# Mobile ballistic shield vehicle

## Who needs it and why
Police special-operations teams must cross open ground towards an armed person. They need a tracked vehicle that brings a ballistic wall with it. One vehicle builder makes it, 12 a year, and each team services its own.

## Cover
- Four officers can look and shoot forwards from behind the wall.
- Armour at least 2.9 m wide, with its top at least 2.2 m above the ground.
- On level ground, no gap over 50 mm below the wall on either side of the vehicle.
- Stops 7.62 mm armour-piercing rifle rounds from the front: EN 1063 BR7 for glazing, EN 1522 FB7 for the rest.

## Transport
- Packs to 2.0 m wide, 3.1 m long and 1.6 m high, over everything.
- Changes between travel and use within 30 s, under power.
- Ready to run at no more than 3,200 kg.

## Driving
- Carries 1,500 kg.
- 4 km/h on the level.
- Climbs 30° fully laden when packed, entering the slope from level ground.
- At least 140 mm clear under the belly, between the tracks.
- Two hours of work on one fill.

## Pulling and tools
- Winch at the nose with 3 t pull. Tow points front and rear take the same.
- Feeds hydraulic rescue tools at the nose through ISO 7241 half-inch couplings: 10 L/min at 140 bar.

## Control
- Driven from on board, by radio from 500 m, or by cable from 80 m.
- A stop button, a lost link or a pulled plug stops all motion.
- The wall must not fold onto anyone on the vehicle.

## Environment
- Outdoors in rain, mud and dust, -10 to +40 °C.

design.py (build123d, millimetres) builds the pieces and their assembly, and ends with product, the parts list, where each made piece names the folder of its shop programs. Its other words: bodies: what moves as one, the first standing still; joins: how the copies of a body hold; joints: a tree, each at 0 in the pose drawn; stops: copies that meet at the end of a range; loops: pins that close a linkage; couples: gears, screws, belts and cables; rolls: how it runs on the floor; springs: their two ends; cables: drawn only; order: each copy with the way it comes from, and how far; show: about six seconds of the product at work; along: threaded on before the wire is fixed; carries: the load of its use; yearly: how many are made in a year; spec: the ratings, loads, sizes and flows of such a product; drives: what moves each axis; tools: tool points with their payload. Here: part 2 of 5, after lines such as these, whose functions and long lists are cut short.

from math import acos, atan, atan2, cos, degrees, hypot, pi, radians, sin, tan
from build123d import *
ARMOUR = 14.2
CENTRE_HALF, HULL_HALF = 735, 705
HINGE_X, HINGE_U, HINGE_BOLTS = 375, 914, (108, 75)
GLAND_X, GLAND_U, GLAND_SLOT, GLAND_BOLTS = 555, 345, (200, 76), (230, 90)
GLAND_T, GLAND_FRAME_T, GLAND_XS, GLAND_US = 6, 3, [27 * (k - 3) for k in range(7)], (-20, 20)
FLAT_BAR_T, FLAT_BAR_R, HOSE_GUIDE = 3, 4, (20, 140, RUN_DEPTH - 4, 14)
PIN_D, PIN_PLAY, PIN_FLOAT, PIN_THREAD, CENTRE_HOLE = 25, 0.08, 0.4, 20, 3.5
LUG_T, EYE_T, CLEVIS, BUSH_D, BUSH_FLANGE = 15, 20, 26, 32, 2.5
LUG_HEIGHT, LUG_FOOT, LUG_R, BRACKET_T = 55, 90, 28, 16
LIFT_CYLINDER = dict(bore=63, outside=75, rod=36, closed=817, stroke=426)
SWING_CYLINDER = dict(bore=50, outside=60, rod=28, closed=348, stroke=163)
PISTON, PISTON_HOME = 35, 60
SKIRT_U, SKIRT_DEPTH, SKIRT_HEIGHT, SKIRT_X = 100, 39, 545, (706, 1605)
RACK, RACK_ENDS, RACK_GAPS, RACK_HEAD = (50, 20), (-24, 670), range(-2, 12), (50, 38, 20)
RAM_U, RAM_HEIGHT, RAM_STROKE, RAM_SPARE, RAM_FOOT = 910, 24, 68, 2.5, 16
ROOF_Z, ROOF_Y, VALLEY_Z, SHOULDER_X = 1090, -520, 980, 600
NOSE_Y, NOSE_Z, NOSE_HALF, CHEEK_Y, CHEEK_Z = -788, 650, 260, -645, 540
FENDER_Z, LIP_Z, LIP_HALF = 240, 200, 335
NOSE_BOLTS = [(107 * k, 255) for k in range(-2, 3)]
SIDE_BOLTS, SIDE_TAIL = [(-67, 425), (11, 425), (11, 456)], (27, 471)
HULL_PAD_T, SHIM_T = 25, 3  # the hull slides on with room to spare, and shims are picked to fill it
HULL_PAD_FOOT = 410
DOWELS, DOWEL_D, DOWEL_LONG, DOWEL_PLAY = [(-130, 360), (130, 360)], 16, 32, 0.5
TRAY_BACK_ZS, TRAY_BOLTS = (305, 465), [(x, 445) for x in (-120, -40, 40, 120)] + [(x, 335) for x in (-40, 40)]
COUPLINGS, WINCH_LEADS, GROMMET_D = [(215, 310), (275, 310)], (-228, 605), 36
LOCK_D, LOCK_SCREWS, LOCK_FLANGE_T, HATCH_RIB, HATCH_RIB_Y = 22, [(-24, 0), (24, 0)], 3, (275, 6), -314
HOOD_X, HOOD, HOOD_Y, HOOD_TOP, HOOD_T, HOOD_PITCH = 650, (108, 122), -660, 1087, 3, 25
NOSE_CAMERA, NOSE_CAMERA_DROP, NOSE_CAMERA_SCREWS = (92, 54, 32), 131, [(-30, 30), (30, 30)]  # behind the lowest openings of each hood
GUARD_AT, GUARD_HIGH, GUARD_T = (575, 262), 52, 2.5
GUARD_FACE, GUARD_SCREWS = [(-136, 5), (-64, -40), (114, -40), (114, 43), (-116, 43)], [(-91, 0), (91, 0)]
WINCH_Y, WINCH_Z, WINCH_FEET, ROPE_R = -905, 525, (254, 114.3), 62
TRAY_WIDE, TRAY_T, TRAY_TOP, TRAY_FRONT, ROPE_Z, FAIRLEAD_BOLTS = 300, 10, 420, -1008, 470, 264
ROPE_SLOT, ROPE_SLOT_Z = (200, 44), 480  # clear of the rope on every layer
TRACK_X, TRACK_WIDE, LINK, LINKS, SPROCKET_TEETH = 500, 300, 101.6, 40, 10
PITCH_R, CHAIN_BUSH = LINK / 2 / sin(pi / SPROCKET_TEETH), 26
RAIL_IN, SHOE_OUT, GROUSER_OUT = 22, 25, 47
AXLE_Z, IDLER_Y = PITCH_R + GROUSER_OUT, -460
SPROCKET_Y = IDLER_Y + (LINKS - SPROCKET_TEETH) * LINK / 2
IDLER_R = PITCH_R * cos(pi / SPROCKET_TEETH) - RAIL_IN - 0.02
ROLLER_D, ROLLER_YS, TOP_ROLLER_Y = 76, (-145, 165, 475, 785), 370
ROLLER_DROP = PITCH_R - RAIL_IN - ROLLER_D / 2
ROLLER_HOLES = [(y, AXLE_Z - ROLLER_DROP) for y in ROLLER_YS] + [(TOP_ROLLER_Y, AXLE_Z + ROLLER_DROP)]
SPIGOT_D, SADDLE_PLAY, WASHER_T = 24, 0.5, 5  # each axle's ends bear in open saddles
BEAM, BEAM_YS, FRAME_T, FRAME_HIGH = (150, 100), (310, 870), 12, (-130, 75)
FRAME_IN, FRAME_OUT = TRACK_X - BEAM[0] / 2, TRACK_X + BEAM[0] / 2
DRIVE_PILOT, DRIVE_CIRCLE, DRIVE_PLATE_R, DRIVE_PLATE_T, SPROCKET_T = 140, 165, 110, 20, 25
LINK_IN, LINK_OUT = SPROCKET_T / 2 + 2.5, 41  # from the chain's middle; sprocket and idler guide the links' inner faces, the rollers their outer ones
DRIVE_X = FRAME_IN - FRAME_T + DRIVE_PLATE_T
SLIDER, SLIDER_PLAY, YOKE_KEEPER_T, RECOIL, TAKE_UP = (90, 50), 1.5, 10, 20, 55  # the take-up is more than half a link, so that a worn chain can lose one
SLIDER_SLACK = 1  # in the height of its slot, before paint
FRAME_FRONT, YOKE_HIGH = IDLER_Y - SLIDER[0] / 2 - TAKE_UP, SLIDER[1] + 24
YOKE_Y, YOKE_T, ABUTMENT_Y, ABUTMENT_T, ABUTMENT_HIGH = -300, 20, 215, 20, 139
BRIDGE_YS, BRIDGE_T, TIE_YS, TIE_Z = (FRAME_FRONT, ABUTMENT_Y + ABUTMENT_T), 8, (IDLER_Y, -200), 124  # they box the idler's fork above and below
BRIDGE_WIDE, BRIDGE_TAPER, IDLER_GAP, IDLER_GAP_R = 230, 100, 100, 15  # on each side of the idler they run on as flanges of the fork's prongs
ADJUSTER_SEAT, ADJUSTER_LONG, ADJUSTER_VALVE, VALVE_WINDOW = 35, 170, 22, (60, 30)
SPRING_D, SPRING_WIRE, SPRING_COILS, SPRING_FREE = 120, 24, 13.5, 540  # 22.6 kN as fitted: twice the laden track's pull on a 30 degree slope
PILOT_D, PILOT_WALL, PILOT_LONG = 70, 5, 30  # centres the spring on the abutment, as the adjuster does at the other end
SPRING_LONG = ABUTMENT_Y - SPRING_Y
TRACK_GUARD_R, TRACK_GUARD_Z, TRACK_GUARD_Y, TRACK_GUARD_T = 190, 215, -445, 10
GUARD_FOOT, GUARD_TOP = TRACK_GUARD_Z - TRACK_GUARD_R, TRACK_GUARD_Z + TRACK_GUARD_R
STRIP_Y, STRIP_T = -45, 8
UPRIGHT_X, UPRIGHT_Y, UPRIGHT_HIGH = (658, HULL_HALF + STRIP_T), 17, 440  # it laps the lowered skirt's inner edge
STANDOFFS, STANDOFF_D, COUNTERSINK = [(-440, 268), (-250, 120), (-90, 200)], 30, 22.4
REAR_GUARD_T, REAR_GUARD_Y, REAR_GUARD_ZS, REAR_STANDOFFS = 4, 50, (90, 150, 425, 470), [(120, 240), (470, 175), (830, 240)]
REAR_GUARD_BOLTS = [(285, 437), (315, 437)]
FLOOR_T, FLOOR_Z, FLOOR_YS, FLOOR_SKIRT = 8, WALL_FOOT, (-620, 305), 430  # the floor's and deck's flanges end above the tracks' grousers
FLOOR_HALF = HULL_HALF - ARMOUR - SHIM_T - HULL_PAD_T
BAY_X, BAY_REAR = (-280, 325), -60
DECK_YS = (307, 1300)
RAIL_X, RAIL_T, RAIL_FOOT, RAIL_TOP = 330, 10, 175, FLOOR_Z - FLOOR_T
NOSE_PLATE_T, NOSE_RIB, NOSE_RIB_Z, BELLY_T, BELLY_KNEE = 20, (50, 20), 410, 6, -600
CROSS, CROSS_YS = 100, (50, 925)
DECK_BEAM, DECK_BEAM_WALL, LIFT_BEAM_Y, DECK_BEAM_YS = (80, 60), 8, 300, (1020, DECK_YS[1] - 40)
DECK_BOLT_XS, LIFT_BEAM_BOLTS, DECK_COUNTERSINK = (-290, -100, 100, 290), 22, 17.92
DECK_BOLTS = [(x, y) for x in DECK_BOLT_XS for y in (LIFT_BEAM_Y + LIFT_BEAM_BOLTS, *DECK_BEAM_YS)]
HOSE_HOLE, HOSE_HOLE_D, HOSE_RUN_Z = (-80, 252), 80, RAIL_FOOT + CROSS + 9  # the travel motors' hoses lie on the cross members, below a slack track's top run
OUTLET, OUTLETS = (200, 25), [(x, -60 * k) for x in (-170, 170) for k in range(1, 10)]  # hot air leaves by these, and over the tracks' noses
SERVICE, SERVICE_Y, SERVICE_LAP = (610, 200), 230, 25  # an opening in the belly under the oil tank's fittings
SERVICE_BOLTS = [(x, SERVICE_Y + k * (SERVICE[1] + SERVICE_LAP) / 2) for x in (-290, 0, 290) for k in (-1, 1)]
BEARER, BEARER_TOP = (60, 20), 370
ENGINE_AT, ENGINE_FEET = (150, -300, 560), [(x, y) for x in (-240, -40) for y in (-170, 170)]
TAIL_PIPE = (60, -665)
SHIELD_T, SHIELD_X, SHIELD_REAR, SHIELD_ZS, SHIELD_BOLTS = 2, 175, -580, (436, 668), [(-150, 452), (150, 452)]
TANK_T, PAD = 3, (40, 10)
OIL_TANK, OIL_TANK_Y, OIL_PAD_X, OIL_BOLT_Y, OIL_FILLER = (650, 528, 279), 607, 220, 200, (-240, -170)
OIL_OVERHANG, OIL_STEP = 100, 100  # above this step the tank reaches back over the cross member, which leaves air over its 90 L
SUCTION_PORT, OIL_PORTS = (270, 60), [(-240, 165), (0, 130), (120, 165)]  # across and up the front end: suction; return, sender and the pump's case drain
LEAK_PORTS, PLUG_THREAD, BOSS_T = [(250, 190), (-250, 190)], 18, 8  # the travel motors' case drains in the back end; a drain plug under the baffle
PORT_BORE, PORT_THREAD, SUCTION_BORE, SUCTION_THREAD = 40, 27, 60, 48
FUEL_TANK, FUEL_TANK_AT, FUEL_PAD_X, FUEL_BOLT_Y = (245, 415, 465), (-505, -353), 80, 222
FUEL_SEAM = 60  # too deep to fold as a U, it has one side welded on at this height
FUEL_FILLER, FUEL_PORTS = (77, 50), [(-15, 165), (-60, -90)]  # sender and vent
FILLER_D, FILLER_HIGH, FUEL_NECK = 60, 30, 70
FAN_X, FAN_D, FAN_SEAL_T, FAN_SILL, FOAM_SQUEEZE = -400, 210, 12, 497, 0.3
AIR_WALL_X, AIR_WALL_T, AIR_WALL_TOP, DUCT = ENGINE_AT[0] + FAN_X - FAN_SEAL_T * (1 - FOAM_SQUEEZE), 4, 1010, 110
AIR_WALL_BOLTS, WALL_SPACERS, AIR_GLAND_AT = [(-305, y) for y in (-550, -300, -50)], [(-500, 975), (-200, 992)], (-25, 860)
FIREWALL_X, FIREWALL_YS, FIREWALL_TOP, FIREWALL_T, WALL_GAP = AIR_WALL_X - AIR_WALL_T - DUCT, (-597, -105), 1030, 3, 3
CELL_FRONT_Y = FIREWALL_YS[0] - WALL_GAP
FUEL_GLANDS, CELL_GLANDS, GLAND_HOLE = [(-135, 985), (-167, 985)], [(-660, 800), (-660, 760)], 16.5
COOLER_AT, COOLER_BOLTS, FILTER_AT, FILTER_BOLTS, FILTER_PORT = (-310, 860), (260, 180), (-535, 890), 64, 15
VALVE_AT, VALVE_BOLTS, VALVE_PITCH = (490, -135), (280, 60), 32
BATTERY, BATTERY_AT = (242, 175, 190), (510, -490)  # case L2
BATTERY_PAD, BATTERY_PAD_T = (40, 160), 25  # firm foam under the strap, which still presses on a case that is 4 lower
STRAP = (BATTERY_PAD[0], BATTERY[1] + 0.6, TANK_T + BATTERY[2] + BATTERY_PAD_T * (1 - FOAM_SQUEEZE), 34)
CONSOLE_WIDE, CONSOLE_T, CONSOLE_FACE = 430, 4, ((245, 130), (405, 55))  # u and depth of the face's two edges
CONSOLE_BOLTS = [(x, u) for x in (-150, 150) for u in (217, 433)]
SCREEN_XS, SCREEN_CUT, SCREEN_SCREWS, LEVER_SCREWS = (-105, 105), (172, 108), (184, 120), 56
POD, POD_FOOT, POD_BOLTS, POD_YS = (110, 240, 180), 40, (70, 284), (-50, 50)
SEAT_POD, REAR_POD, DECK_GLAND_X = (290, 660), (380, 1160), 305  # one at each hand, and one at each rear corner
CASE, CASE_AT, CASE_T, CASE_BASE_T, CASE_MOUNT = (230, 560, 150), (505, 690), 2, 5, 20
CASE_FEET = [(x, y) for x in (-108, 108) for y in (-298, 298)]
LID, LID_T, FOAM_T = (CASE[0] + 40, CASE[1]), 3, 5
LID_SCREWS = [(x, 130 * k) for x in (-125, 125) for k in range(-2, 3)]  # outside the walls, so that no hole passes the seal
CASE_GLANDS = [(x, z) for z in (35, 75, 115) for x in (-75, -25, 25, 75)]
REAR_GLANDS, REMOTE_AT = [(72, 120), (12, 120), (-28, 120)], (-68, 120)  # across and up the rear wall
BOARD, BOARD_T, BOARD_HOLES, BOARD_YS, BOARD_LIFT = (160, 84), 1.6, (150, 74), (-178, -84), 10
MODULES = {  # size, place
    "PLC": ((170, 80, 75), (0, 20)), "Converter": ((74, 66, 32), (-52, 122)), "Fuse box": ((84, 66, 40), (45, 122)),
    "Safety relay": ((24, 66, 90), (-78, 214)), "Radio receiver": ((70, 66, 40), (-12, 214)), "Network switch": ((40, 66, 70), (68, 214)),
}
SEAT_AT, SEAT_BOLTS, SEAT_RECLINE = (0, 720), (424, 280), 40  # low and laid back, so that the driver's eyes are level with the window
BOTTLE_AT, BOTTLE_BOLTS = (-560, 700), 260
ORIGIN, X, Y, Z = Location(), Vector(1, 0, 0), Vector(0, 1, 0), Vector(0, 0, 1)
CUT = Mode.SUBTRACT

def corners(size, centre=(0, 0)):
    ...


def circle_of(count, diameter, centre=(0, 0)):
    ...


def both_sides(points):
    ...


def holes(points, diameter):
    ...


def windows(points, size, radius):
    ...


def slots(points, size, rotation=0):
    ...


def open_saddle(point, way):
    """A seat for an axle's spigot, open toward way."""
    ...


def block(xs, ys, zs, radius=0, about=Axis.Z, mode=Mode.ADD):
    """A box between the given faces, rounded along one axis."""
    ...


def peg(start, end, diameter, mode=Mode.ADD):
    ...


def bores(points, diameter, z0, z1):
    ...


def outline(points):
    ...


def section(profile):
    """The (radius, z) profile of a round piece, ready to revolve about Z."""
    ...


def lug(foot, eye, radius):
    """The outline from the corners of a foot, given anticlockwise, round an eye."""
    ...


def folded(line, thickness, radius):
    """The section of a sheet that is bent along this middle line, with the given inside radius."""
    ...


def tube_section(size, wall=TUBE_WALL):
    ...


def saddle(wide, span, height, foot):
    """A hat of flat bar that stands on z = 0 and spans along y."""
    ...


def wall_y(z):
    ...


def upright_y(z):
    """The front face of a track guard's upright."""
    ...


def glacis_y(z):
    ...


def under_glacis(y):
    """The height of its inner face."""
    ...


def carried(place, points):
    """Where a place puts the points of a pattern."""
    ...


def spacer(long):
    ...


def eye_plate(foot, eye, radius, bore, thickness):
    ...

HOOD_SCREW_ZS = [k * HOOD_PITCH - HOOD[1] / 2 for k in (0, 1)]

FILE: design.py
def make_flasher_hood():
    top, low = -HOOD_T / 2, -HOOD[1] + HOOD_T / 2
    reach = lambda z: glacis_y(HOOD_TOP + z - HOOD_T / 2) - HOOD_Y - 1
    with BuildPart() as part:
        extrude(Plane.YZ * folded([(reach(top), top), (HOOD_T / 2, top), (HOOD_T / 2, low), (reach(low), low)], HOOD_T, HOOD_T), amount=HOOD[0] / 2 - HOOD_T, both=True)
        with BuildSketch(Plane.XZ):
            with Locations((0, -HOOD[1] / 2)):
                with GridLocations(48, HOOD_PITCH, 2, 4):
                    RectangleRounded(38, 19, 2)
            with Locations(*[(0, z) for z in HOOD_SCREW_ZS]):
                Circle(4.5 / 2)
        extrude(amount=-HOOD_T, mode=CUT)
        bores(NOSE_CAMERA_SCREWS, 4.5, -HOOD[1], HOOD_T - HOOD[1])
    return part.part


def make_hood_side():
    reach = lambda z: (glacis_y(HOOD_TOP + z) - HOOD_Y - 1, z)
    with BuildPart() as part:
        with BuildSketch() as sketch:
            Polygon((0, 0), (0, -HOOD[1]), reach(-HOOD[1]), reach(0), align=None)
            fillet(sketch.vertices().group_by(Axis.X)[0], 2 * HOOD_T)
        extrude(amount=HOOD_T)
    return part.part


def make_lamp_guard():
    face = [Vector(corner) for corner in GUARD_FACE]
    flange = folded([(-2, -GUARD_T / 2), (1.5 * GUARD_T, -GUARD_T / 2), (1.5 * GUARD_T, 1 - GUARD_HIGH)], GUARD_T, GUARD_T)
    with BuildPart() as part:
        with BuildSketch():
            Polygon(*face, align=None)
            windows([(x + 50 * k, y) for x, y in ((-8, 16), (8, -16)) for k in (-1, 0, 1)], (42, 24), 2)
            holes(GUARD_SCREWS, 4.5)
        extrude(amount=-GUARD_T)
        for a, b in zip(face, face[1:] + face[:1]):
            way = (b - a).normalized()
            extrude(Plane((a + b) / 2, way.cross(Z), -way) * flange, amount=(b - a).length / 2 - 3, both=True)
    return part.part


def make_right_lamp_guard():
    with BuildPart() as part:
        add(make_lamp_guard())
        mirror(about=Plane.YZ, mode=Mode.REPLACE)
    return part.part


def make_winch_tray():
    floor, front = TRAY_TOP - TRAY_T / 2, TRAY_FRONT + TRAY_T / 2
    with BuildPart() as part:
        extrude(Plane.YZ * folded([(NOSE_Y - BRACKET_T, floor), (front, floor), (front, WINCH_Z + 5)], TRAY_T, 2 * TRAY_T), amount=TRAY_WIDE / 2, both=True)
        bores(corners(WINCH_FEET, (0, WINCH_Y)), 11, floor - TRAY_T, floor + TRAY_T)
        with BuildSketch(Plane.XZ.offset(-TRAY_FRONT)):
            with Locations((0, ROPE_SLOT_Z)):
                RectangleRounded(*ROPE_SLOT, 8)
            with Locations((0, ROPE_Z)):
                with GridLocations(FAIRLEAD_BOLTS, 0, 2, 1):
                    Circle(5)
        extrude(amount=-TRAY_T, mode=CUT)
    return part.part


def make_tray_back():
    with BuildPart() as part:
        with BuildSketch():
            with Locations((0, sum(TRAY_BACK_ZS) / 2)):
                RectangleRounded(TRAY_WIDE + 20, TRAY_BACK_ZS[1] - TRAY_BACK_ZS[0], 10)
            holes(TRAY_BOLTS, 13.5)
        extrude(amount=BRACKET_T)
    return part.part


def make_tray_gusset():
    y, z = NOSE_Y - BRACKET_T, TRAY_TOP - TRAY_T
    with BuildPart() as part:
        with BuildSketch():
            Polygon((y, 318), (y, z), (y - 170, z), (y - 170, z - 10), (y - 60, 318), align=None)
            holes([(y - 50, z - 48)], 32)  # the front tow eye
        extrude(amount=FRAME_T)
    return part.part


def make_frame_plate():
    (low, high), rear = (AXLE_Z + z for z in FRAME_HIGH), BEAM_YS[1]
    ear = AXLE_Z + ROLLER_DROP + 25
    with BuildPart() as part:
        with BuildSketch():
            Polygon((FRAME_FRONT, AXLE_Z - 70), (ROLLER_YS[0] - 80, low), (ROLLER_YS[-1] + 80, low), (rear, AXLE_Z - DRIVE_PLATE_R), (rear, high), (TOP_ROLLER_Y + 90, high),
                    (TOP_ROLLER_Y + 30, ear), (TOP_ROLLER_Y - 30, ear), (TOP_ROLLER_Y - 90, high), (FRAME_FRONT, high), align=None)
            with Locations((IDLER_Y + SLIDER[0] / 2 + RECOIL, AXLE_Z)):
                Rectangle(200, SLIDER[1], align=(Align.MAX, Align.CENTER), mode=CUT)
            for y, z in ROLLER_HOLES:
                open_saddle((y, z), Y if z > AXLE_Z else -Y)
            slots([(YOKE_Y + YOKE_T + ADJUSTER_VALVE, AXLE_Z)], VALVE_WINDOW)  # for the grease gun
        extrude(amount=FRAME_T)
    return part.part


def plain_plate(size, thickness):
    with BuildPart() as part:
        with BuildSketch():
            Rectangle(*size)
        extrude(amount=thickness)
    return part.part


def idler_gap():
    windows([(0, FRAME_FRONT)], (IDLER_GAP, 2 * (YOKE_Y - FRAME_FRONT)), IDLER_GAP_R)


def make_frame_bridge():
    (front, rear), wide, narrow = BRIDGE_YS, BRIDGE_WIDE / 2, (BEAM[0] + FRAME_T) / 2
    with BuildPart() as part:
        with BuildSketch():
            Polygon((0, front), (wide, front), (wide, TIE_YS[1]), (narrow, TIE_YS[1] + BRIDGE_TAPER), (narrow, rear), (0, rear), align=None)
            mirror(about=Plane.YZ)
            idler_gap()
        extrude(amount=BRIDGE_T)
    return part.part


def make_frame_tie():
    with BuildPart() as part:
        with BuildSketch():
            with Locations((0, sum(TIE_YS) / 2)):
                Rectangle(BEAM[0], TIE_YS[1] - TIE_YS[0])
            idler_gap()
        extrude(amount=FRAME_T)
    return part.part


def make_roller_shim():
    with BuildPart() as part:
        with BuildSketch():
            with Locations((0, -5)):
                RectangleRounded(50, 50, 5)
            open_saddle((0, -SADDLE_PLAY), Y)
        extrude(amount=SHIM_T)
    return part.part


def make_drive_plate():
    seam = BEAM_YS[1] - SPROCKET_Y
    with BuildPart() as part:
        with BuildSketch():
            add(lug([(seam, FRAME_HIGH[1]), (seam, -DRIVE_PLATE_R)], (0, 0), DRIVE_PLATE_R))
            holes([(0, 0)], DRIVE_PILOT)
            holes(circle_of(8, DRIVE_CIRCLE), 11)
        extrude(amount=DRIVE_PLATE_T)
    return part.part


def make_track_beam():
    with BuildPart() as part:
        extrude(tube_section(BEAM), amount=BEAM_YS[1] - BEAM_YS[0])
    return part.part


def make_spring_abutment():
    with BuildPart() as part:
        with BuildSketch():
            Rectangle(BEAM[0], ABUTMENT_HIGH)
            holes([(0, 0)], 22)
        extrude(amount=ABUTMENT_T)
    return part.part


def make_spring_pilot():
    with BuildPart() as part:
        with BuildSketch():
            Circle(PILOT_D / 2)
            holes([(0, 0)], PILOT_D - 2 * PILOT_WALL)
        extrude(amount=PILOT_LONG)
    return part.part


def make_yoke_bar():
    with BuildPart() as part:
        with BuildSketch():
            Rectangle(BEAM[0] - 2 * SLIDER_PLAY, ABUTMENT_HIGH)
            holes([(0, 0)], 20)
        extrude(amount=YOKE_T)
    return part.part


def make_yoke_arm():
    with BuildPart() as part:
        with BuildSketch():
            with Locations((-SLIDER[0] / 2 - 8, 0)):
                Rectangle(YOKE_Y - IDLER_Y + SLIDER[0] / 2 + 8, YOKE_HIGH, align=(Align.MIN, Align.CENTER))
            open_saddle((0, 0), -X)
        extrude(amount=FRAME_T)
    return part.part


SLIDER_T = FRAME_T + 2 * SLIDER_PLAY


def make_yoke_slider():
    with BuildPart() as part:
        with BuildSketch() as sketch:
            Rectangle(SLIDER[0], SLIDER[1] - SLIDER_SLACK)
            chamfer(sketch.vertices(), 3)
            holes([(0, 0)], 13.5)
        extrude(amount=SLIDER_T)
    return part.part


def make_yoke_keeper():
    """It laps the frame plate's outside, so that both plates share a side load."""
    with BuildPart() as part:
        with BuildSketch():
            RectangleRounded(SLIDER[0] - 12, YOKE_HIGH, 5)
            holes([(0, 0)], 13.5)
        extrude(amount=YOKE_KEEPER_T)
    return part.part


def make_recoil_spring():
    with BuildPart() as part:
        with BuildSketch():
            Circle(SPRING_D / 2)
            holes([(0, 0)], SPRING_D - 2 * SPRING_WIRE)
        extrude(amount=SPRING_LONG)
    return part.part


def make_sprocket():
    seat, flare = CHAIN_BUSH / 2 + 0.3, radians(38)
    foot = (PITCH_R - seat * sin(flare), seat * cos(flare))
    mouth = (foot[0] + 30 * cos(flare), foot[1] + 30 * sin(flare))
    with BuildSketch() as pocket:
        with BuildLine():
            Polyline(foot, mouth, (mouth[0], -mouth[1]), (foot[0], -foot[1]))
            ThreePointArc(foot, (PITCH_R - seat, 0), (foot[0], -foot[1]))
        make_face()
    with BuildPart() as part:
        with BuildSketch():
            Circle(PITCH_R + 13)
            with PolarLocations(0, SPROCKET_TEETH):
                add(pocket.sketch, mode=CUT)
            holes([(0, 0)], DRIVE_PILOT)
            holes(circle_of(8, DRIVE_CIRCLE), 11)
        extrude(amount=SPROCKET_T)
    return part.part


def make_track_guard():
    with BuildPart() as part:
        with BuildSketch():
            with BuildLine():
                ends = (TRACK_GUARD_Y, GUARD_FOOT), (TRACK_GUARD_Y, GUARD_TOP)
                Polyline(ends[0], *[(upright_y(z), z) for z in (GUARD_FOOT, GUARD_TOP)], ends[1])
                ThreePointArc(ends[1], (TRACK_GUARD_Y - TRACK_GUARD_R, TRACK_GUARD_Z), ends[0])
            make_face()
        extrude(amount=TRACK_GUARD_T)
        with Locations(*[(y, z, TRACK_GUARD_T) for y, z in STANDOFFS]):
            CounterSinkHole(11 / 2, COUNTERSINK / 2, counter_sink_angle=90)
    return part.part


def make_right_track_guard():
    with BuildPart() as part:
        add(make_track_guard())
        mirror(about=Plane.YZ, mode=Mode.REPLACE)
    return part.part


def make_guard_strip():
    low, high = GUARD_FOOT + 15, GUARD_TOP - 15
    with BuildPart() as part:
        with BuildSketch():
            Polygon((STRIP_Y, low), (upright_y(low), low), (upright_y(high), high), (STRIP_Y, high), align=None)
        extrude(amount=STRIP_T)
    return part.part


def make_guard_upright():
    (inner, outer), step, beside_floor = UPRIGHT_X, GUARD_TOP - GUARD_FOOT - 2, FLOOR_HALF + 4
    with BuildPart() as part:
        with BuildSketch():
            Polygon((inner, 0), (outer, 0), (outer, UPRIGHT_HIGH), (beside_floor, UPRIGHT_HIGH), (beside_floor, step), (inner, step), align=None)
        extrude(amount=ARMOUR)
    return part.part


def make_rear_guard():
    """It closes the track's side and rear, and stands in far enough for the skirt to swing past."""
    (low, lip, edge, top), inner, rear = REAR_GUARD_ZS, FLOOR_HALF - REAR_GUARD_T, DECK_YS[1]
    x, y = inner + REAR_GUARD_T / 2, rear + REAR_GUARD_T / 2
    with BuildPart() as part:
        extrude(Plane.XY.offset(lip) * folded([(x, REAR_GUARD_Y), (x, y), (RAIL_X + RAIL_T, y)], REAR_GUARD_T, REAR_GUARD_T), amount=edge - lip)
        extrude(Plane.YZ.offset(inner) * outline([(REAR_GUARD_Y, low), (rear - 120, low), (rear - 30, lip), (REAR_GUARD_Y, lip)]), amount=REAR_GUARD_T)
        block((REAR_GUARD_BOLTS[0][0] - 18, inner - 12), (rear, rear + REAR_GUARD_T), (edge, top))
        for at_y, z in REAR_STANDOFFS:
            peg((inner, at_y, z), (FLOOR_HALF, at_y, z), 11, CUT)
        for at_x, z in REAR_GUARD_BOLTS:
            peg((at_x, rear, z), (at_x, rear + REAR_GUARD_T, z), 9, CUT)
    return part.part


def make_right_rear_guard():
    with BuildPart() as part:
        add(make_rear_guard())
        mirror(about=Plane.YZ, mode=Mode.REPLACE)
    return part.part


STANDOFF_LONG, REAR_STANDOFF_LONG = (face - FRAME_OUT - FRAME_T for face in (HULL_HALF - TRACK_GUARD_T, FLOOR_HALF - REAR_GUARD_T))
STANDOFF_THREAD, STANDOFF_DRILL = 22, 28


def standoff(long):
    with BuildPart() as part:
        Cylinder(STANDOFF_D / 2, long, align=(Align.CENTER, Align.CENTER, Align.MIN))
        with Locations((0, 0, long)):
            Hole(10 / 2, STANDOFF_THREAD)
            Hole(8.5 / 2, STANDOFF_DRILL)
    return part.part


def make_guard_standoff():
    return standoff(STANDOFF_LONG)


def make_rear_standoff():
    return standoff(REAR_STANDOFF_LONG)


# ---- Chassis, all
NOSE_PLATE_Y = NOSE_Y + ARMOUR + NOSE_PLATE_T
RAIL_STEP = CROSS_YS[1] + CROSS / 2
BELLY_RISE = LIP_Z + 8 - RAIL_FOOT
OIL_BOLTS = corners((2 * OIL_PAD_X, 2 * OIL_BOLT_Y), (0, OIL_TANK_Y))


def make_belly_plate():
    z = RAIL_FOOT - BELLY_T / 2
    nose, knee = Vector(0, NOSE_PLATE_Y + 0.6, z + BELLY_RISE - 0.2), Vector(0, BELLY_KNEE, z)
    with BuildPart() as part:
        extrude(Plane.YZ * folded([(nose.Y, nose.Z), (knee.Y, z), (RAIL_STEP, z)], BELLY_T, 10), amount=RAIL_X + RAIL_T / 2, both=True)
        bores(OIL_BOLTS, 9, 0, RAIL_FOOT)
        bores(SERVICE_BOLTS, 8, 0, RAIL_FOOT)
        bores([(0, OIL_TANK_Y), (0, ENGINE_AT[1])], 60, 0, RAIL_FOOT)  # under the drain plugs of tank and engine
        with BuildSketch(Plane.XY.offset(RAIL_FOOT)):
            with Locations(*OUTLETS):
                SlotOverall(*OUTLET)
            with Locations((0, SERVICE_Y)):
                RectangleRounded(*SERVICE, 20)
        extrude(amount=-BELLY_T, mode=CUT)
        across = X.cross(knee - nose).normalized() * BELLY_T
        middle = knee + (nose - knee) * ((knee.Y - TAIL_PIPE[1]) / (knee.Y - nose.Y)) + X * TAIL_PIPE[0]
        peg(middle - across, middle + across, 60, CUT)
    return part.part


def make_belly_cover():
    with BuildPart() as part:
        with BuildSketch():
            with Locations((0, SERVICE_Y)):
                RectangleRounded(SERVICE[0] + 2 * SERVICE_LAP, SERVICE[1] + 2 * SERVICE_LAP, 10)
            holes(SERVICE_BOLTS, 9)
        extrude(amount=BELLY_T)
    return part.part


def make_chassis_rail():
    rear, high = DECK_YS[1], RAIL_FOOT + CROSS
    with BuildPart() as part:
        with BuildSketch():
            Polygon((NOSE_PLATE_Y, RAIL_FOOT + BELLY_RISE + 0.5), (BELLY_KNEE + 2, RAIL_FOOT), (RAIL_STEP - CROSS, RAIL_FOOT), (RAIL_STEP - CROSS, high), (RAIL_STEP, high),
                    (RAIL_STEP, high + 60), (rear, high + 60), (rear, RAIL_TOP), (NOSE_PLATE_Y, RAIL_TOP), align=None)
            with Locations((CROSS_YS[0], RAIL_FOOT + CROSS / 2)):
                Rectangle(CROSS, CROSS, mode=CUT)
            holes([HOSE_HOLE], HOSE_HOLE_D)
            holes(ROLLER_HOLES[-1:], 45)  # for the socket on the top roller's bolt
        extrude(amount=RAIL_T)
    return part.part


def make_cross_member():
    with BuildPart() as part:
        extrude(tube_section((CROSS, CROSS)), amount=FRAME_IN - FRAME_T, both=True)
    return part.part


def tapped_beam(offset):
    with BuildPart() as part:
        extrude(tube_section(DECK_BEAM, DECK_BEAM_WALL), amount=RAIL_X, both=True)
        for x in DECK_BOLT_XS:
            peg((offset, 0, x), (offset, DECK_BEAM[1], x), 8, CUT)
    return part.part


def make_lift_beam():
    return tapped_beam(LIFT_BEAM_BOLTS)


def make_deck_beam():
    return tapped_beam(0)


def make_bumper():
    with BuildPart() as part:
        add(make_deck_beam())
        for x, z in both_sides(REAR_GUARD_BOLTS):
            up = z - RAIL_TOP + DECK_BEAM[1] / 2
            peg((0, up, x), (DECK_BEAM[0], up, x), 8, CUT)
    return part.part


def make_tow_eye():
    return eye_plate([(-28, -55), (28, -55)], (0, 0), 38, 40, EYE_T)


def make_nose_plate():
    with BuildPart() as part:
        with BuildSketch():
            with Locations((0, LIP_Z + 2)):
                Rectangle(2 * (RAIL_X + RAIL_T), RAIL_TOP - LIP_Z - 2, align=(Align.CENTER, Align.MIN))
            holes(NOSE_BOLTS + TRAY_BOLTS, 12)
            holes(COUPLINGS, 20)
            holes(DOWELS, DOWEL_D)
            holes(SHIELD_BOLTS, 8)
        extrude(amount=NOSE_PLATE_T)
    return part.part


def make_nose_rib():
    with BuildPart() as part:
        with BuildSketch():
            Rectangle(2 * RAIL_X, NOSE_RIB[0])
        extrude(amount=NOSE_RIB[1])
    return part.part


def make_engine_bearer():
    with BuildPart() as part:
        with BuildSketch():
            Rectangle(2 * RAIL_X, BEARER[0])
            holes([(ENGINE_AT[0] + x, 0) for x, _ in ENGINE_FEET[::2]], 10)
        extrude(amount=BEARER[1])
    return part.part


def floor_section():
    x, z = FLOOR_HALF - FLOOR_T / 2, FLOOR_Z - FLOOR_T / 2
    return folded([(-x, FLOOR_SKIRT), (-x, z), (x, z), (x, FLOOR_SKIRT)], FLOOR_T, 15)


FUEL_BOLTS = corners((2 * FUEL_PAD_X, 2 * FUEL_BOLT_Y), FUEL_TANK_AT)
STRAP_BOLTS = [(BATTERY_AT[0], BATTERY_AT[1] + k * (BATTERY[1] / 2 + 22)) for k in (-1, 1)]


def make_hull_floor():
    with BuildPart() as part:
        extrude(Plane.XZ.offset(-FLOOR_YS[1]) * floor_section(), amount=FLOOR_YS[1] - FLOOR_YS[0])
        block(BAY_X, (FLOOR_YS[0] - 30, BAY_REAR), (RAIL_TOP, FLOOR_Z), 20, mode=CUT)
        bores(FUEL_BOLTS + AIR_WALL_BOLTS + STRAP_BOLTS + corners(VALVE_BOLTS, VALVE_AT), 8, RAIL_TOP, FLOOR_Z)
    return part.part


def side_seat(bore, thickness):
    (tail, top), front = SIDE_TAIL, SIDE_BOLTS[0][0] - 16
    with BuildPart() as part:
        with BuildSketch():
            with Locations(((front + tail) / 2, (HULL_PAD_FOOT + top) / 2)):
                RectangleRounded(tail - front, top - HULL_PAD_FOOT, 5)
            holes(SIDE_BOLTS, bore)
        extrude(amount=thickness)
    return part.part


def make_hull_pad():
    return side_seat(10, HULL_PAD_T)


def make_hull_shim():
    return side_seat(11, SHIM_T)


PODS = [Pos(side * x, y, FLOOR_Z) * Rot(0, 0, side * turn) for (x, y), turn in ((SEAT_POD, 0), (REAR_POD, 90)) for side in (1, -1)]
DECK_GLANDS = both_sides([(DECK_GLAND_X, REAR_POD[1])])


def make_deck():
    with BuildPart() as part:
        extrude(Plane.XZ.offset(-DECK_YS[1]) * floor_section(), amount=DECK_YS[1] - DECK_YS[0])
        with Locations(*[(x, y, FLOOR_Z) for x, y in DECK_BOLTS]):
            CounterSinkHole(9 / 2, DECK_COUNTERSINK / 2, FLOOR_T, 90)
        bores([(OIL_FILLER[0], OIL_TANK_Y + OIL_FILLER[1])], FILLER_D + 30, RAIL_TOP, FLOOR_Z)
        bores(corners(SEAT_BOLTS, SEAT_AT) + [(BOTTLE_AT[0], BOTTLE_AT[1] + k * BOTTLE_BOLTS / 2) for k in (-1, 1)], 8, RAIL_TOP, FLOOR_Z)
        bores([(CASE_AT[0] + x, CASE_AT[1] + y) for x, y in CASE_FEET], 6, RAIL_TOP, FLOOR_Z)
        bores([p for pod in PODS for p in carried(pod, corners(POD_BOLTS))], 8, RAIL_TOP, FLOOR_Z)
        bores(DECK_GLANDS, 16, RAIL_TOP, FLOOR_Z)
    return part.part


# ---- Tanks: a U of sheet, two ends set into it, a baffle for the oil, and a lid
TANK_R = 5


def tank_shell(size, seam=None):
    x, top = (size[0] - TANK_T) / 2, size[2] - TANK_T
    with BuildPart() as part:
        extrude(Plane.XZ * folded([(-x, seam or top), (-x, TANK_T / 2), (x, TANK_T / 2), (x, top)], TANK_T, TANK_R), amount=size[1] / 2, both=True)
    return part.part


def tank_end(size, *ports):
    with BuildPart() as part:
        with BuildSketch() as sketch:
            with Locations((0, TANK_T)):
                Rectangle(size[0] - 2 * TANK_T, size[2] - 2 * TANK_T, align=(Align.CENTER, Align.MIN))
            fillet(sketch.vertices().group_by(Axis.Y)[0], TANK_R)
            for points, bore in ports:
                holes(points, bore)
        extrude(amount=TANK_T)
    return part.part


def tank_lid(size, filler, ports=(), overhang=0):
    with BuildPart() as part:
        with BuildSketch():
            with Locations((0, overhang / 2)):
                Rectangle(size[0], size[1] + overhang)
            holes([filler], FILLER_D - 8)
            if ports:
                holes(ports, PORT_BORE)
        extrude(amount=TANK_T)
    return part.part


def tank_pad(reach, bore):
    with BuildPart() as part:
        with BuildSketch():
            RectangleRounded(PAD[0], 2 * reach + 30, 5)
            holes([(0, -reach), (0, reach)], bore)
        extrude(amount=PAD[1])
    return part.part


def make_oil_tank_shell():
    wide, long, high = OIL_TANK
    with BuildPart() as part:
        add(tank_shell(OIL_TANK))
        for x in (-wide / 2, wide / 2 - TANK_T):
            block((x, x + TANK_T), (long / 2, long / 2 + OIL_OVERHANG), (OIL_STEP - TANK_T, high - TANK_T))
        bores([(0, 0)], PLUG_THREAD + 6, 0, TANK_T)
    return part.part


def make_oil_tank_front():
    return tank_end(OIL_TANK, (OIL_PORTS, PORT_BORE), ([SUCTION_PORT], SUCTION_BORE))


def make_oil_tank_back():
    step, near, far = OIL_STEP + TANK_T / 2, TANK_T / 2, TANK_T / 2 - OIL_OVERHANG
    with BuildPart() as part:
        extrude(Plane.YZ * folded([(TANK_T, near), (step, near), (step, far), (OIL_TANK[2] - TANK_T, far)], TANK_T, TANK_R), amount=OIL_TANK[0] / 2 - TANK_T, both=True)
        fillet(part.edges().filter_by(Axis.Z).group_by(Axis.Y)[0], TANK_R)
        bores(LEAK_PORTS, PORT_BORE, -OIL_OVERHANG, TANK_T - OIL_OVERHANG)
    return part.part


def make_oil_tank_baffle():
    return tank_end(OIL_TANK, ([(x, z) for x in (-240, 0, 240) for z in (50, 228)], 80))


def make_oil_tank_lid():
    return tank_lid(OIL_TANK, OIL_FILLER, overhang=OIL_OVERHANG)


def make_oil_tank_pad():
    return tank_pad(OIL_BOLT_Y, 8)


def make_fuel_tank_shell():
    return tank_shell(FUEL_TANK, FUEL_SEAM)


def make_fuel_tank_side():
    return plain_plate((FUEL_TANK[1], FUEL_TANK[2] - TANK_T - FUEL_SEAM), TANK_T)


def make_fuel_tank_end():
    return tank_end(FUEL_TANK)


def make_fuel_tank_lid():
    return tank_lid(FUEL_TANK, FUEL_FILLER, FUEL_PORTS)


def make_fuel_tank_pad():
    return tank_pad(FUEL_BOLT_Y, 9)

def under_hull_front(x, thickness):
    """Takes the front top corner off a wall that stands along y, to clear the glacis."""
    front, gap = FIREWALL_YS[0], 2 * WALL_GAP
    extrude(Plane.YZ.offset(x) * outline([(front, under_glacis(front) - gap), (ROOF_Y, under_glacis(ROOF_Y) - gap), (front, ROOF_Z)]), amount=-thickness, mode=CUT)


def wall_holes(x, thickness, points, diameter):
    for y, z in points:
        peg((x, y, z), (x - thickness, y, z), diameter, CUT)


def make_firewall():
    (front, rear), outer, top = FIREWALL_YS, ARMOUR + WALL_GAP - HULL_HALF, ROOF_Z - ARMOUR - WALL_GAP
    x, y, knee = FIREWALL_X - FIREWALL_T / 2, rear - FIREWALL_T / 2, FIREWALL_X - 12
    with BuildPart() as part:
        extrude(Plane.XY.offset(FLOOR_Z) * folded([(x, front), (x, y), (outer, y)], FIREWALL_T, TANK_R), amount=FIREWALL_TOP - FLOOR_Z)
        extrude(Plane.XZ.offset(-rear) * outline([(knee, FIREWALL_TOP), (-SHOULDER_X, top), (outer, top), (outer, FIREWALL_TOP)]), amount=FIREWALL_T)
        under_hull_front(FIREWALL_X, FIREWALL_T)
        wall_holes(FIREWALL_X, FIREWALL_T, WALL_SPACERS, 9)
        wall_holes(FIREWALL_X, FIREWALL_T, FUEL_GLANDS, GLAND_HOLE)
    return part.part


def make_intake_baffle():
    """It stands between the intake's slots and the fuel cell, and stops what is fired through them from behind."""
    outer, top = ARMOUR + WALL_GAP - HULL_HALF, ROOF_Z - ARMOUR - WALL_GAP
    with BuildPart() as part:
        with BuildSketch():
            Polygon((outer, FLOOR_Z), (FIREWALL_X, FLOOR_Z), (FIREWALL_X, FIREWALL_TOP), (-SHOULDER_X, top), (outer, top), align=None)
        extrude(amount=ARMOUR)
    return part.part


def make_cell_front():
    """Welded in the hull, it shuts the fuel cell and the air duct off from the silencer."""
    with BuildPart() as part:
        with BuildSketch():
            with Locations((ARMOUR - HULL_HALF, FLOOR_Z + WALL_GAP)):
                Rectangle(HULL_HALF - ARMOUR + AIR_WALL_X, under_glacis(CELL_FRONT_Y - FIREWALL_T) - FLOOR_Z - WALL_GAP, align=(Align.MIN, Align.MIN))
            holes(CELL_GLANDS, GLAND_HOLE)
        extrude(amount=FIREWALL_T)
    return part.part


def fan_opening():
    with BuildSketch() as sketch:
        Circle(FAN_D / 2)
        split(bisect_by=Plane((0, FAN_SILL - ENGINE_AT[2], 0), z_dir=Y))
    return sketch.sketch


def make_air_wall():
    x, z, front, rear = AIR_WALL_X - AIR_WALL_T / 2, FLOOR_Z + AIR_WALL_T / 2, FIREWALL_YS[0], -WALL_GAP
    opening, filter_bolts = fan_opening(), [(FILTER_AT[0] + k * FILTER_BOLTS / 2, FILTER_AT[1]) for k in (-1, 1)]
    with BuildPart() as part:
        extrude(Plane.XZ.offset(-rear) * folded([(AIR_WALL_BOLTS[0][0] - 20, z), (x, z), (x, AIR_WALL_TOP)], AIR_WALL_T, TANK_R), amount=rear - front)
        extrude(Plane.YZ.offset(AIR_WALL_X) * outline([(rear, FAN_SILL), (wall_y(AIR_WALL_TOP) + rear, AIR_WALL_TOP), (rear, AIR_WALL_TOP)]), amount=-AIR_WALL_T)
        under_hull_front(AIR_WALL_X, AIR_WALL_T)
        bores(AIR_WALL_BOLTS, 9, FLOOR_Z, FLOOR_Z + AIR_WALL_T)
        with BuildSketch(Plane.YZ.offset(AIR_WALL_X)):
            with Locations(ENGINE_AT[1:]):
                add(opening)
            with Locations(AIR_GLAND_AT):
                RectangleRounded(*GLAND_SLOT[::-1], 15)
        extrude(amount=-AIR_WALL_T, mode=CUT)
        for points, diameter in (([COOLER_AT], 190), (corners(COOLER_BOLTS, COOLER_AT) + filter_bolts + WALL_SPACERS, 9), (FUEL_GLANDS, GLAND_HOLE), (corners(GLAND_BOLTS[::-1], AIR_GLAND_AT), 6)):
            wall_holes(AIR_WALL_X, AIR_WALL_T, points, diameter)
    return part.part


def make_fan_seal():
    opening = fan_opening()
    with BuildPart() as part:
        with BuildSketch():
            Circle(FAN_D / 2 + 30)
            add(opening, mode=CUT)
        extrude(amount=FAN_SEAL_T)
    return part.part


def make_wall_spacer():
    return spacer(DUCT)


def make_heat_shield():
    """It keeps the silencer's radiant heat off the winch's leads on one side and the tool hoses on the other."""
    y, (low, high) = NOSE_PLATE_Y + SHIELD_T / 2, SHIELD_ZS
    with BuildPart() as part:
        extrude(Plane.XY.offset(low) * folded([(-SHIELD_X, SHIELD_REAR), (-SHIELD_X, y), (SHIELD_X, y), (SHIELD_X, SHIELD_REAR)], SHIELD_T, SHIELD_T), amount=high - low)
        for x, z in SHIELD_BOLTS:
            peg((x, y - SHIELD_T, z), (x, y + SHIELD_T, z), 9, CUT)
    return part.part


def make_battery_tray():
    x = BATTERY[0] / 2 + 0.3 + TANK_T / 2
    with BuildPart() as part:
        extrude(Plane.XZ * folded([(-x, 35), (-x, TANK_T / 2), (x, TANK_T / 2), (x, 35)], TANK_T, TANK_T), amount=BATTERY[1] / 2 - 2, both=True)
    return part.part


def make_battery_strap():
    with BuildPart() as part:
        add(saddle(*STRAP))
        bores([(0, y - BATTERY_AT[1]) for _, y in STRAP_BOLTS], 9, 0, FLAT_BAR_T)
    return part.part


def make_battery_pad():
    return plain_plate(BATTERY_PAD, BATTERY_PAD_T)


# ---- Console and control box, all
(LOW_U, LOW_DEPTH), (HIGH_U, HIGH_DEPTH) = CONSOLE_FACE
DESK_UP = Vector(0, HIGH_U - LOW_U, HIGH_DEPTH - LOW_DEPTH).normalized()
DESK = Plane((0, (LOW_U + HIGH_U) / 2, (LOW_DEPTH + HIGH_DEPTH) / 2), X, X.cross(DESK_UP)).offset(CONSOLE_T / 2)


def make_console():
    z = CONSOLE_T / 2
    with BuildPart() as part:
        extrude(Plane.YZ * folded([(LOW_U - 45, z), (LOW_U, z), *CONSOLE_FACE, (HIGH_U, z), (HIGH_U + 45, z)], CONSOLE_T, 4), amount=CONSOLE_WIDE / 2, both=True)
        bores(CONSOLE_BOLTS, 9, 0, CONSOLE_T)
        with BuildSketch(DESK):
            with Locations(*[(x, 0) for x in SCREEN_XS]):
                RectangleRounded(*SCREEN_CUT, 3)
                with Locations(*corners(SCREEN_SCREWS)):
                    Circle(4 / 2)
        extrude(amount=-CONSOLE_T, mode=CUT)
    return part.part


POD_SCREWS = [(0, y + k * LEVER_SCREWS / 2) for y in POD_YS for k in (-1, 1)]


def make_control_pod():
    y, low, top = POD[1] / 2, CONSOLE_T / 2, POD[2] - CONSOLE_T / 2
    with BuildPart() as part:
        extrude(Plane.YZ * folded([(-y - POD_FOOT, low), (-y, low), (-y, top), (y, top), (y, low), (y + POD_FOOT, low)], CONSOLE_T, 4), amount=POD[0] / 2, both=True)
        bores(corners(POD_BOLTS), 9, 0, CONSOLE_T)
        bores([(0, at_y) for at_y in POD_YS], 40, POD[2] - CONSOLE_T, POD[2])
        bores(POD_SCREWS, 4, POD[2] - CONSOLE_T, POD[2])
    return part.part


GLAND_SIZE = (GLAND_BOLTS[0] + 30, GLAND_BOLTS[1] + 30)


def make_gland_plate():
    """Each hole is slit to the edge, so that a hose goes in with its end fittings on."""
    with BuildPart() as part:
        with BuildSketch():
            RectangleRounded(*GLAND_SIZE, 10)
            holes([(x, u) for x in GLAND_XS for u in GLAND_US], 13)
            holes(corners(GLAND_BOLTS), 6.6)
            with Locations(*[(x, u * 2.5) for x in GLAND_XS for u in GLAND_US]):
                Rectangle(1, 3 * GLAND_US[1], mode=CUT)
        extrude(amount=GLAND_T)
    return part.part


def make_gland_frame():
    with BuildPart() as part:
        with BuildSketch():
            RectangleRounded(*GLAND_SIZE, 10)
            windows([(0, 0)], GLAND_SLOT, 15)
            holes(corners(GLAND_BOLTS), 6.6)
        extrude(amount=GLAND_FRAME_T)
    return part.part


def module_screws(name):
    size, (x, y) = MODULES[name]
    return [(x, y + k * (size[1] / 2 + 6)) for k in (-1, 1)]


def make_case_base():
    with BuildPart() as part:
        with BuildSketch():
            RectangleRounded(CASE[0] + 14, CASE[1] + 70, 10)
            holes(CASE_FEET, 6.6)
            holes([p for name in MODULES for p in module_screws(name)], 4)
            holes([p for y in BOARD_YS for p in corners(BOARD_HOLES, (0, y))], 3)
        extrude(amount=CASE_BASE_T)
    return part.part


def case_wall(glands):
    x, y = (CASE[0] - CASE_T) / 2, (CASE[1] - CASE_T) / 2
    with BuildPart() as part:
        extrude(folded([(-x + CASE_T / 2, -y), (x, -y), (x, y + CASE_T / 2)], CASE_T, 3), amount=CASE[2])
        for gx, z in glands:
            peg((gx, -y - CASE_T, z), (gx, -y + CASE_T, z), GLAND_HOLE, CUT)
    return part.part


def make_case_gland_wall():
    return case_wall(CASE_GLANDS)


def make_case_wall():
    return case_wall([*REAR_GLANDS, REMOTE_AT])


def case_cover(thickness, screw, opening):
    with BuildPart() as part:
        with BuildSketch():
            RectangleRounded(*LID, 5)
            holes(LID_SCREWS, screw)
            if opening:
                windows([(0, 0)], (CASE[0] - 12, CASE[1] - 24), 6)
        extrude(amount=thickness)
    return part.part


def make_case_rim():
    return case_cover(CASE_BASE_T, 5, True)


def make_case_gasket():
    return case_cover(FOAM_T, 5.5, True)


def make_case_lid():
    return case_cover(LID_T, 5.5, False)


def make_valve_board():
    with BuildPart() as part:
        with BuildSketch():
            Rectangle(*BOARD)
            holes(corners(BOARD_HOLES), 3.2)
        extrude(amount=BOARD_T)
    return part.part


# ---- Standard fasteners
HEXAGON = {3: 5.5, 6: 10, 8: 13, 10: 16, 12: 18, 16: 24, 20: 30}
BOLT_HEAD = {6: 4, 8: 5.3, 10: 6.4, 12: 7.5, 16: 10}
CAP_HEAD = {3: (5.5, 2.5), 4: (7, 3), 5: (8.5, 4), 6: (10, 5), 8: (13, 6), 10: (16, 8), 12: (18, 10), 16: (24, 14)}
PORT_FACE, SENDER_HIGH, POLES, FUSE_STUD, ISOLATOR_STUD = 4, 34, (96, 58), 34, (12, 58)
LOCK_NUT = {8: (6.8, 9.2), 10: (8.4, 11.4), 16: (14.8, 19.6), 20: (18, 24)}


def hexagon(across, z):
    return Plane.XY.offset(z) * outline([(across / 2 / cos(pi / 6) * cos(k * pi / 3), across / 2 / cos(pi / 6) * sin(k * pi / 3)) for k in range(6)])


def make_bolt(d, long):
    with BuildPart() as part:
        extrude(hexagon(HEXAGON[d], 0), amount=BOLT_HEAD[d])
        peg((0, 0, -long), (0, 0, 0), d)
    return part.part


def make_screw(d, long):
    head, key = CAP_HEAD[d]
    with BuildPart() as part:
        revolve(section([(0, -long), (d / 2, -long), (d / 2, 0), (head / 2, 0), (head / 2, 0.9 * d), (head / 2 - 0.1 * d, d), (0, d)]), Axis.Z)
        extrude(hexagon(key, 0.45 * d), amount=d, mode=CUT)
    return part.part


def make_countersunk_screw(d, long):
    with BuildPart() as part:
        revolve(section([(0, -long), (d / 2, -long), (d / 2, -0.62 * d), (1.12 * d, 0), (0, 0)]), Axis.Z)
        extrude(hexagon(0.6 * d, -0.44 * d), amount=d, mode=CUT)
    return part.part


def make_lock_nut(d):
    steel, high = LOCK_NUT[d]
    with BuildPart() as part:
        extrude(hexagon(HEXAGON[d], 0), amount=steel)
        peg((0, 0, steel), (0, 0, high), 1.3 * d)
        bores([(0, 0)], d, 0, high)
    return part.part


def make_nut(d):
    with BuildPart() as part:
        extrude(hexagon(HEXAGON[d], 0), amount=0.9 * d)
        bores([(0, 0)], d, 0, d)
    return part.part


TENSION_ROD = 475  # long enough for its nut to start while the spring is free, and to draw it up


def make_tension_rod():
    with BuildPart() as part:
        peg((0, 0, -TENSION_ROD), (0, 0, 0), 20)
    return part.part


def make_dowel():
    with BuildPart() as part:
        peg((0, 0, 0), (0, 0, DOWEL_LONG), DOWEL_D)
        chamfer(part.edges().filter_by(GeomType.CIRCLE), 1)
    return part.part


def make_thick_washer():
    with BuildPart() as part:
        revolve(section([(6.5, 0), (17.5, 0), (17.5, WASHER_T), (6.5, WASHER_T)]), Axis.Z)
    return part.part


def make_cable_gland():
    with BuildPart() as part:
        revolve(section([(0, -8), (8, -8), (8, 0), (7.6, 0), (7.6, 5.5), (10.6, 5.5), (10.6, 20), (7.6, 25), (0, 25)]), Axis.Z)
        extrude(hexagon(19, 0), amount=3.5)
        bores([(0, 0)], 10, -8, 25)
    return part.part


def make_antenna():
    with BuildPart() as part:
        revolve(section([(0, -10), (8, -10), (8, 0), (28, 0), (28, 5), (18, 15), (0, 15)]), Axis.Z)
    return part.part


def make_remote_socket():
    with BuildPart() as part:
        revolve(section([(0, -8), (8, -8), (8, 0), (12, 0), (12, 4), (9, 4), (9, 18), (7, 18), (7, 6), (0, 6)]), Axis.Z)
    return part.part


def make_gland_nut():
    with BuildPart() as part:
        extrude(hexagon(22, 0), amount=5)
        bores([(0, 0)], 16, 0, 5)
    return part.part


def make_grommet():
    r = GROMMET_D / 2
    with BuildPart() as part:
        revolve(section([(r - 4, 3), (r + 2, 3), (r + 3, 0), (r, 0), (r, -ARMOUR), (r + 3, -ARMOUR), (r + 1, -ARMOUR - 3), (r - 4, -ARMOUR - 3)]), Axis.Z)
    return part.part


def make_board_spacer():
    with BuildPart() as part:
        extrude(hexagon(5.5, 0), amount=BOARD_LIFT)
        peg((0, 0, -5), (0, 0, 0), 3)
        bores([(0, 0)], 3, BOARD_LIFT - 7, BOARD_LIFT)
    return part.part


CAM_ZS = (-ARMOUR - 4.2, -ARMOUR - 0.2)


def make_hatch_lock():
    r, top = LOCK_D / 2, ARMOUR + 3
    with BuildPart() as part:
        revolve(section([(7.05, CAM_ZS[1] + 0.2), (r, CAM_ZS[1] + 0.2), (r, top - 1), (r - 1, top), (8.55, top), (8.55, top - 3), (7.05, top - 3)]), Axis.Z)
        block((-32, 32), (-15, 15), (-LOCK_FLANGE_T, 0), 3)
        bores([(0, 0)], 14.1, -LOCK_FLANGE_T, 0)
        for xs, ys in (((-14, -10), (7, 12)), ((7, 12), (-14, -10))):  # the cam's two stops
            block(xs, ys, (CAM_ZS[0], -LOCK_FLANGE_T))
        bores(LOCK_SCREWS, 5.5, -LOCK_FLANGE_T, 0)
    return part.part


def make_lock_cam():
    top = ARMOUR + 3
    with BuildPart() as part:
        revolve(section([(0, CAM_ZS[0]), (10, CAM_ZS[0]), (10, CAM_ZS[1]), (7, CAM_ZS[1]), (7, top - 3), (8.5, top - 3), (8.5, top), (0, top)]), Axis.Z)
        block((-10, 10), (0, 45), CAM_ZS)
        block((-1, 1), (-4, 4), (top - 12, top), mode=CUT)  # keyway
    return part.part


# ---- Bought: running gear
def chain_pin(k):
    """Where the k-th pin lies, from the sprocket's rearmost point over the top."""
    span, run, quarter = SPROCKET_Y - IDLER_Y, k * LINK % (LINKS * LINK), SPROCKET_TEETH * LINK / 4
    if run > LINKS * LINK / 2:
        pin = chain_pin(LINKS - k % LINKS)
        return Vector(pin.X, -pin.Y)
    along = min(max(run - quarter, 0), span)
    angle = (run - along) / quarter * pi / 2
    return Vector(PITCH_R * cos(angle) - along, PITCH_R * sin(angle))


def make_track():
    pins = [chain_pin(k) for k in range(LINKS)]
    links = [Pos((a + b) / 2) * Rot(0, 0, degrees(atan2((a - b).Y, (a - b).X))) for a, b in zip(pins, pins[1:] + pins[:1])]
    plate = SHOE_OUT + 6
    grousers = [p for x in (38, 0, -38) for p in ((x + 7, plate), (x + 4, GROUSER_OUT), (x - 4, GROUSER_OUT), (x - 7, plate))]
    shoe = outline([(-49, SHOE_OUT), (49, SHOE_OUT), (49, plate), *grousers, (-49, plate)])
    with BuildPart() as part:
        with BuildSketch(Plane.XY.offset(-LINK_OUT), Plane.XY.offset(LINK_IN)):
            with Locations(*links):
                Polygon((-40, -RAIL_IN), (40, -RAIL_IN), (40, SHOE_OUT + 1), (-40, SHOE_OUT + 1), align=None)
            with Locations(*pins):
                Circle(20)
        extrude(amount=LINK_OUT - LINK_IN)
        with BuildSketch():
            with Locations(*pins):
                Circle(CHAIN_BUSH / 2)
        extrude(amount=30, both=True)
        with BuildSketch():
            with Locations(*links):
                add(shoe)
        extrude(amount=TRACK_WIDE / 2, both=True)
    return part.part


def mirrored_profile(half):
    return half + [(r, -z) for r, z in half[::-1]]


def axle(diameter, hub, shoulders, half):
    """Its spigots end short of the plates' far faces, so that the bolts clamp."""
    r, collar, spigot = diameter / 2, diameter / 2 + 10, SPIGOT_D / 2
    upper, lower = ([(0, k * half), (spigot, k * half), (spigot, z), (collar, z), (collar, k * (hub + 0.3)), (r, k * (hub + 0.3))] for k, z in zip((1, -1), shoulders))
    with BuildPart() as part:
        revolve(section(upper + lower[::-1]), Axis.Z)
        bores([(0, 0)], 12, half - 26, half)
        bores([(0, 0)], 12, -half, 26 - half)
    return part.part


IDLER_HALF = BEAM[0] / 2 - SLIDER_PLAY - FRAME_T
ROLLER_END, IDLER_END = BEAM[0] / 2 + FRAME_T - 1, IDLER_HALF + FRAME_T - 1


def make_roller_shell():
    r = ROLLER_D / 2
    with BuildPart() as part:
        revolve(section(mirrored_profile([(15.05, 56), (r + 8, 56), (r + 10, 53), (r + 10, LINK_OUT + 5), (r, LINK_OUT + 2), (r, LINK_IN - 1), (r - 8, LINK_IN - 7)])), Axis.Z)
    return part.part


def make_roller_axle():
    return axle(30, 56, (BEAM[0] / 2, SHIM_T - BEAM[0] / 2), ROLLER_END)


def make_idler_wheel():
    with BuildPart() as part:
        revolve(section(mirrored_profile([(20.05, 45), (42, 45), (48, 10), (IDLER_R - 24, 10), (IDLER_R - 14, LINK_OUT), (IDLER_R, LINK_OUT), (IDLER_R, LINK_IN - 1.5), (IDLER_R + 12, LINK_IN - 5)])), Axis.Z)
    return part.part


def make_idler_axle():
    return axle(40, 45, (IDLER_HALF, -IDLER_HALF), IDLER_END)


def make_adjuster_piston():
    with BuildPart() as part:
        revolve(section([(0, 2 - YOKE_T), (10, 2 - YOKE_T), (10, 0), (19.95, 0), (19.95, 125), (0, 125)]), Axis.Z)
    return part.part


def make_adjuster_barrel():
    """Grease pumped in at its valve pushes the idler forward."""
    r, mouth = SPRING_D / 2, ADJUSTER_SEAT - 25
    with BuildPart() as part:
        revolve(section([(20, mouth), (r, mouth), (r, ADJUSTER_SEAT), (PILOT_D / 2, ADJUSTER_SEAT), (PILOT_D / 2, ADJUSTER_LONG), (10, ADJUSTER_LONG), (10, ADJUSTER_LONG - 30), (0, ADJUSTER_LONG - 30), (0, 130), (20, 130)]), Axis.Z)
        peg((r - 5, 0, ADJUSTER_VALVE), (r + 5, 0, ADJUSTER_VALVE), 14)
    return part.part


HUB_FACE, MOTOR_PORT, MOTOR_LEAK = TRACK_X - DRIVE_X - SPROCKET_T / 2, -56, (0, 40, -72)


def make_drive_motor():
    pilot = DRIVE_PILOT / 2 - 0.03
    with BuildPart() as part:
        revolve(section([(0, -86), (62, -86), (68, -80), (68, -DRIVE_PLATE_T - 2), (pilot, -DRIVE_PLATE_T), (pilot, 0), (95, 0), (95, 18), (55, 18), (55, 142), (0, 142)]), Axis.Z)
        bores(circle_of(8, DRIVE_CIRCLE), 10, 0, 18)
        for x in (-20, 20):
            peg((x, 50, MOTOR_PORT), (x, 70, MOTOR_PORT), 18, CUT)
        peg(MOTOR_LEAK, Vector(MOTOR_LEAK) - Z * 20, 18, CUT)  # case drain
    return part.part


def make_drive_hub():
    pilot = DRIVE_PILOT / 2 - 0.03
    with BuildPart() as part:
        revolve(section([(55.05, 18.3), (74, 18.3), (74, HUB_FACE - 18), (95, HUB_FACE - 18), (95, HUB_FACE), (pilot, HUB_FACE), (pilot, HUB_FACE + SPROCKET_T),
                         (68, HUB_FACE + SPROCKET_T + 2), (68, 160), (60, 168), (0, 168), (0, 142.3), (55.05, 142.3)]), Axis.Z)
        bores(circle_of(8, DRIVE_CIRCLE), 10, HUB_FACE - 18, HUB_FACE)
    return part.part


# ---- Bought: cylinders
def cylinder_eye():
    peg((-PIN_D / 2, 0, 0), (PIN_D / 2, 0, 0), 2 * LUG_R)


def cylinder_barrel(bore, outside, rod, closed, stroke):
    r, end = outside / 2, closed - 50
    with BuildPart() as part:
        revolve(section([(0, 40), (r - 3, 40), (r, 43), (r, end - 3), (r - 3, end), (rod / 2 + 0.05, end), (rod / 2 + 0.05, PISTON_HOME + PISTON + stroke),
                         (bore / 2, PISTON_HOME + PISTON + stroke), (bore / 2, PISTON_HOME), (0, PISTON_HOME)]), Axis.Z)
        cylinder_eye()
        block((-PIN_D / 2, PIN_D / 2), (-20, 20), (0, 40))
        peg((-PIN_D, 0, 0), (PIN_D, 0, 0), PIN_D, CUT)
        block((-26, 26), (bore / 2 + 1, r + 34), (70, 150), 4)  # load-holding valve
        peg((0, r + 12, 150), (0, r + 12, end - 40), 10)
        block((-14, 14), (bore / 2 + 1, r + 22), (end - 45, end - 15), 3)  # rod-side port and end switch
    return part.part


def cylinder_rod(bore, outside, rod, closed, stroke):
    tail = PISTON_HOME - closed
    with BuildPart() as part:
        revolve(section([(0, tail), (bore / 2 - 0.05, tail), (bore / 2 - 0.05, tail + PISTON), (rod / 2, tail + PISTON), (rod / 2, -40), (0, -40)]), Axis.Z)
        cylinder_eye()
        block((-PIN_D / 2, PIN_D / 2), (-14, 14), (-41, 0))
        peg((-PIN_D, 0, 0), (PIN_D, 0, 0), PIN_D, CUT)
    return part.part


def make_lift_barrel():
    return cylinder_barrel(**LIFT_CYLINDER)


def make_lift_rod():
    return cylinder_rod(**LIFT_CYLINDER)


def make_swing_barrel():
    return cylinder_barrel(**SWING_CYLINDER)


def make_swing_rod():
    return cylinder_rod(**SWING_CYLINDER)


RAM_HOME = 28  # the piston's back, above the middle of the foot
RAM_SHOULDER = SKIRT_U + RACK_ENDS[1] + RACK_HEAD[2] - RAM_U


def make_ram_barrel():
    on_axis = lambda y: (0, y, RAM_HEIGHT)
    with BuildPart() as part:
        block((-70, 70), (-52, 52), (0, RAM_FOOT), 8)
        peg(on_axis(-92), on_axis(48), 42)
        block((-24, 24), (-20, 48), (12, 52), 4)  # load-holding valve and end switches
        peg(on_axis(RAM_HOME + RAM_SPARE), on_axis(RAM_HOME + RAM_SPARE - 25 - RAM_STROKE), 32, CUT)
        peg(on_axis(0), on_axis(-92), 18.1, CUT)
        bores(corners(HINGE_BOLTS), 12, 0, RAM_FOOT)
    return part.part
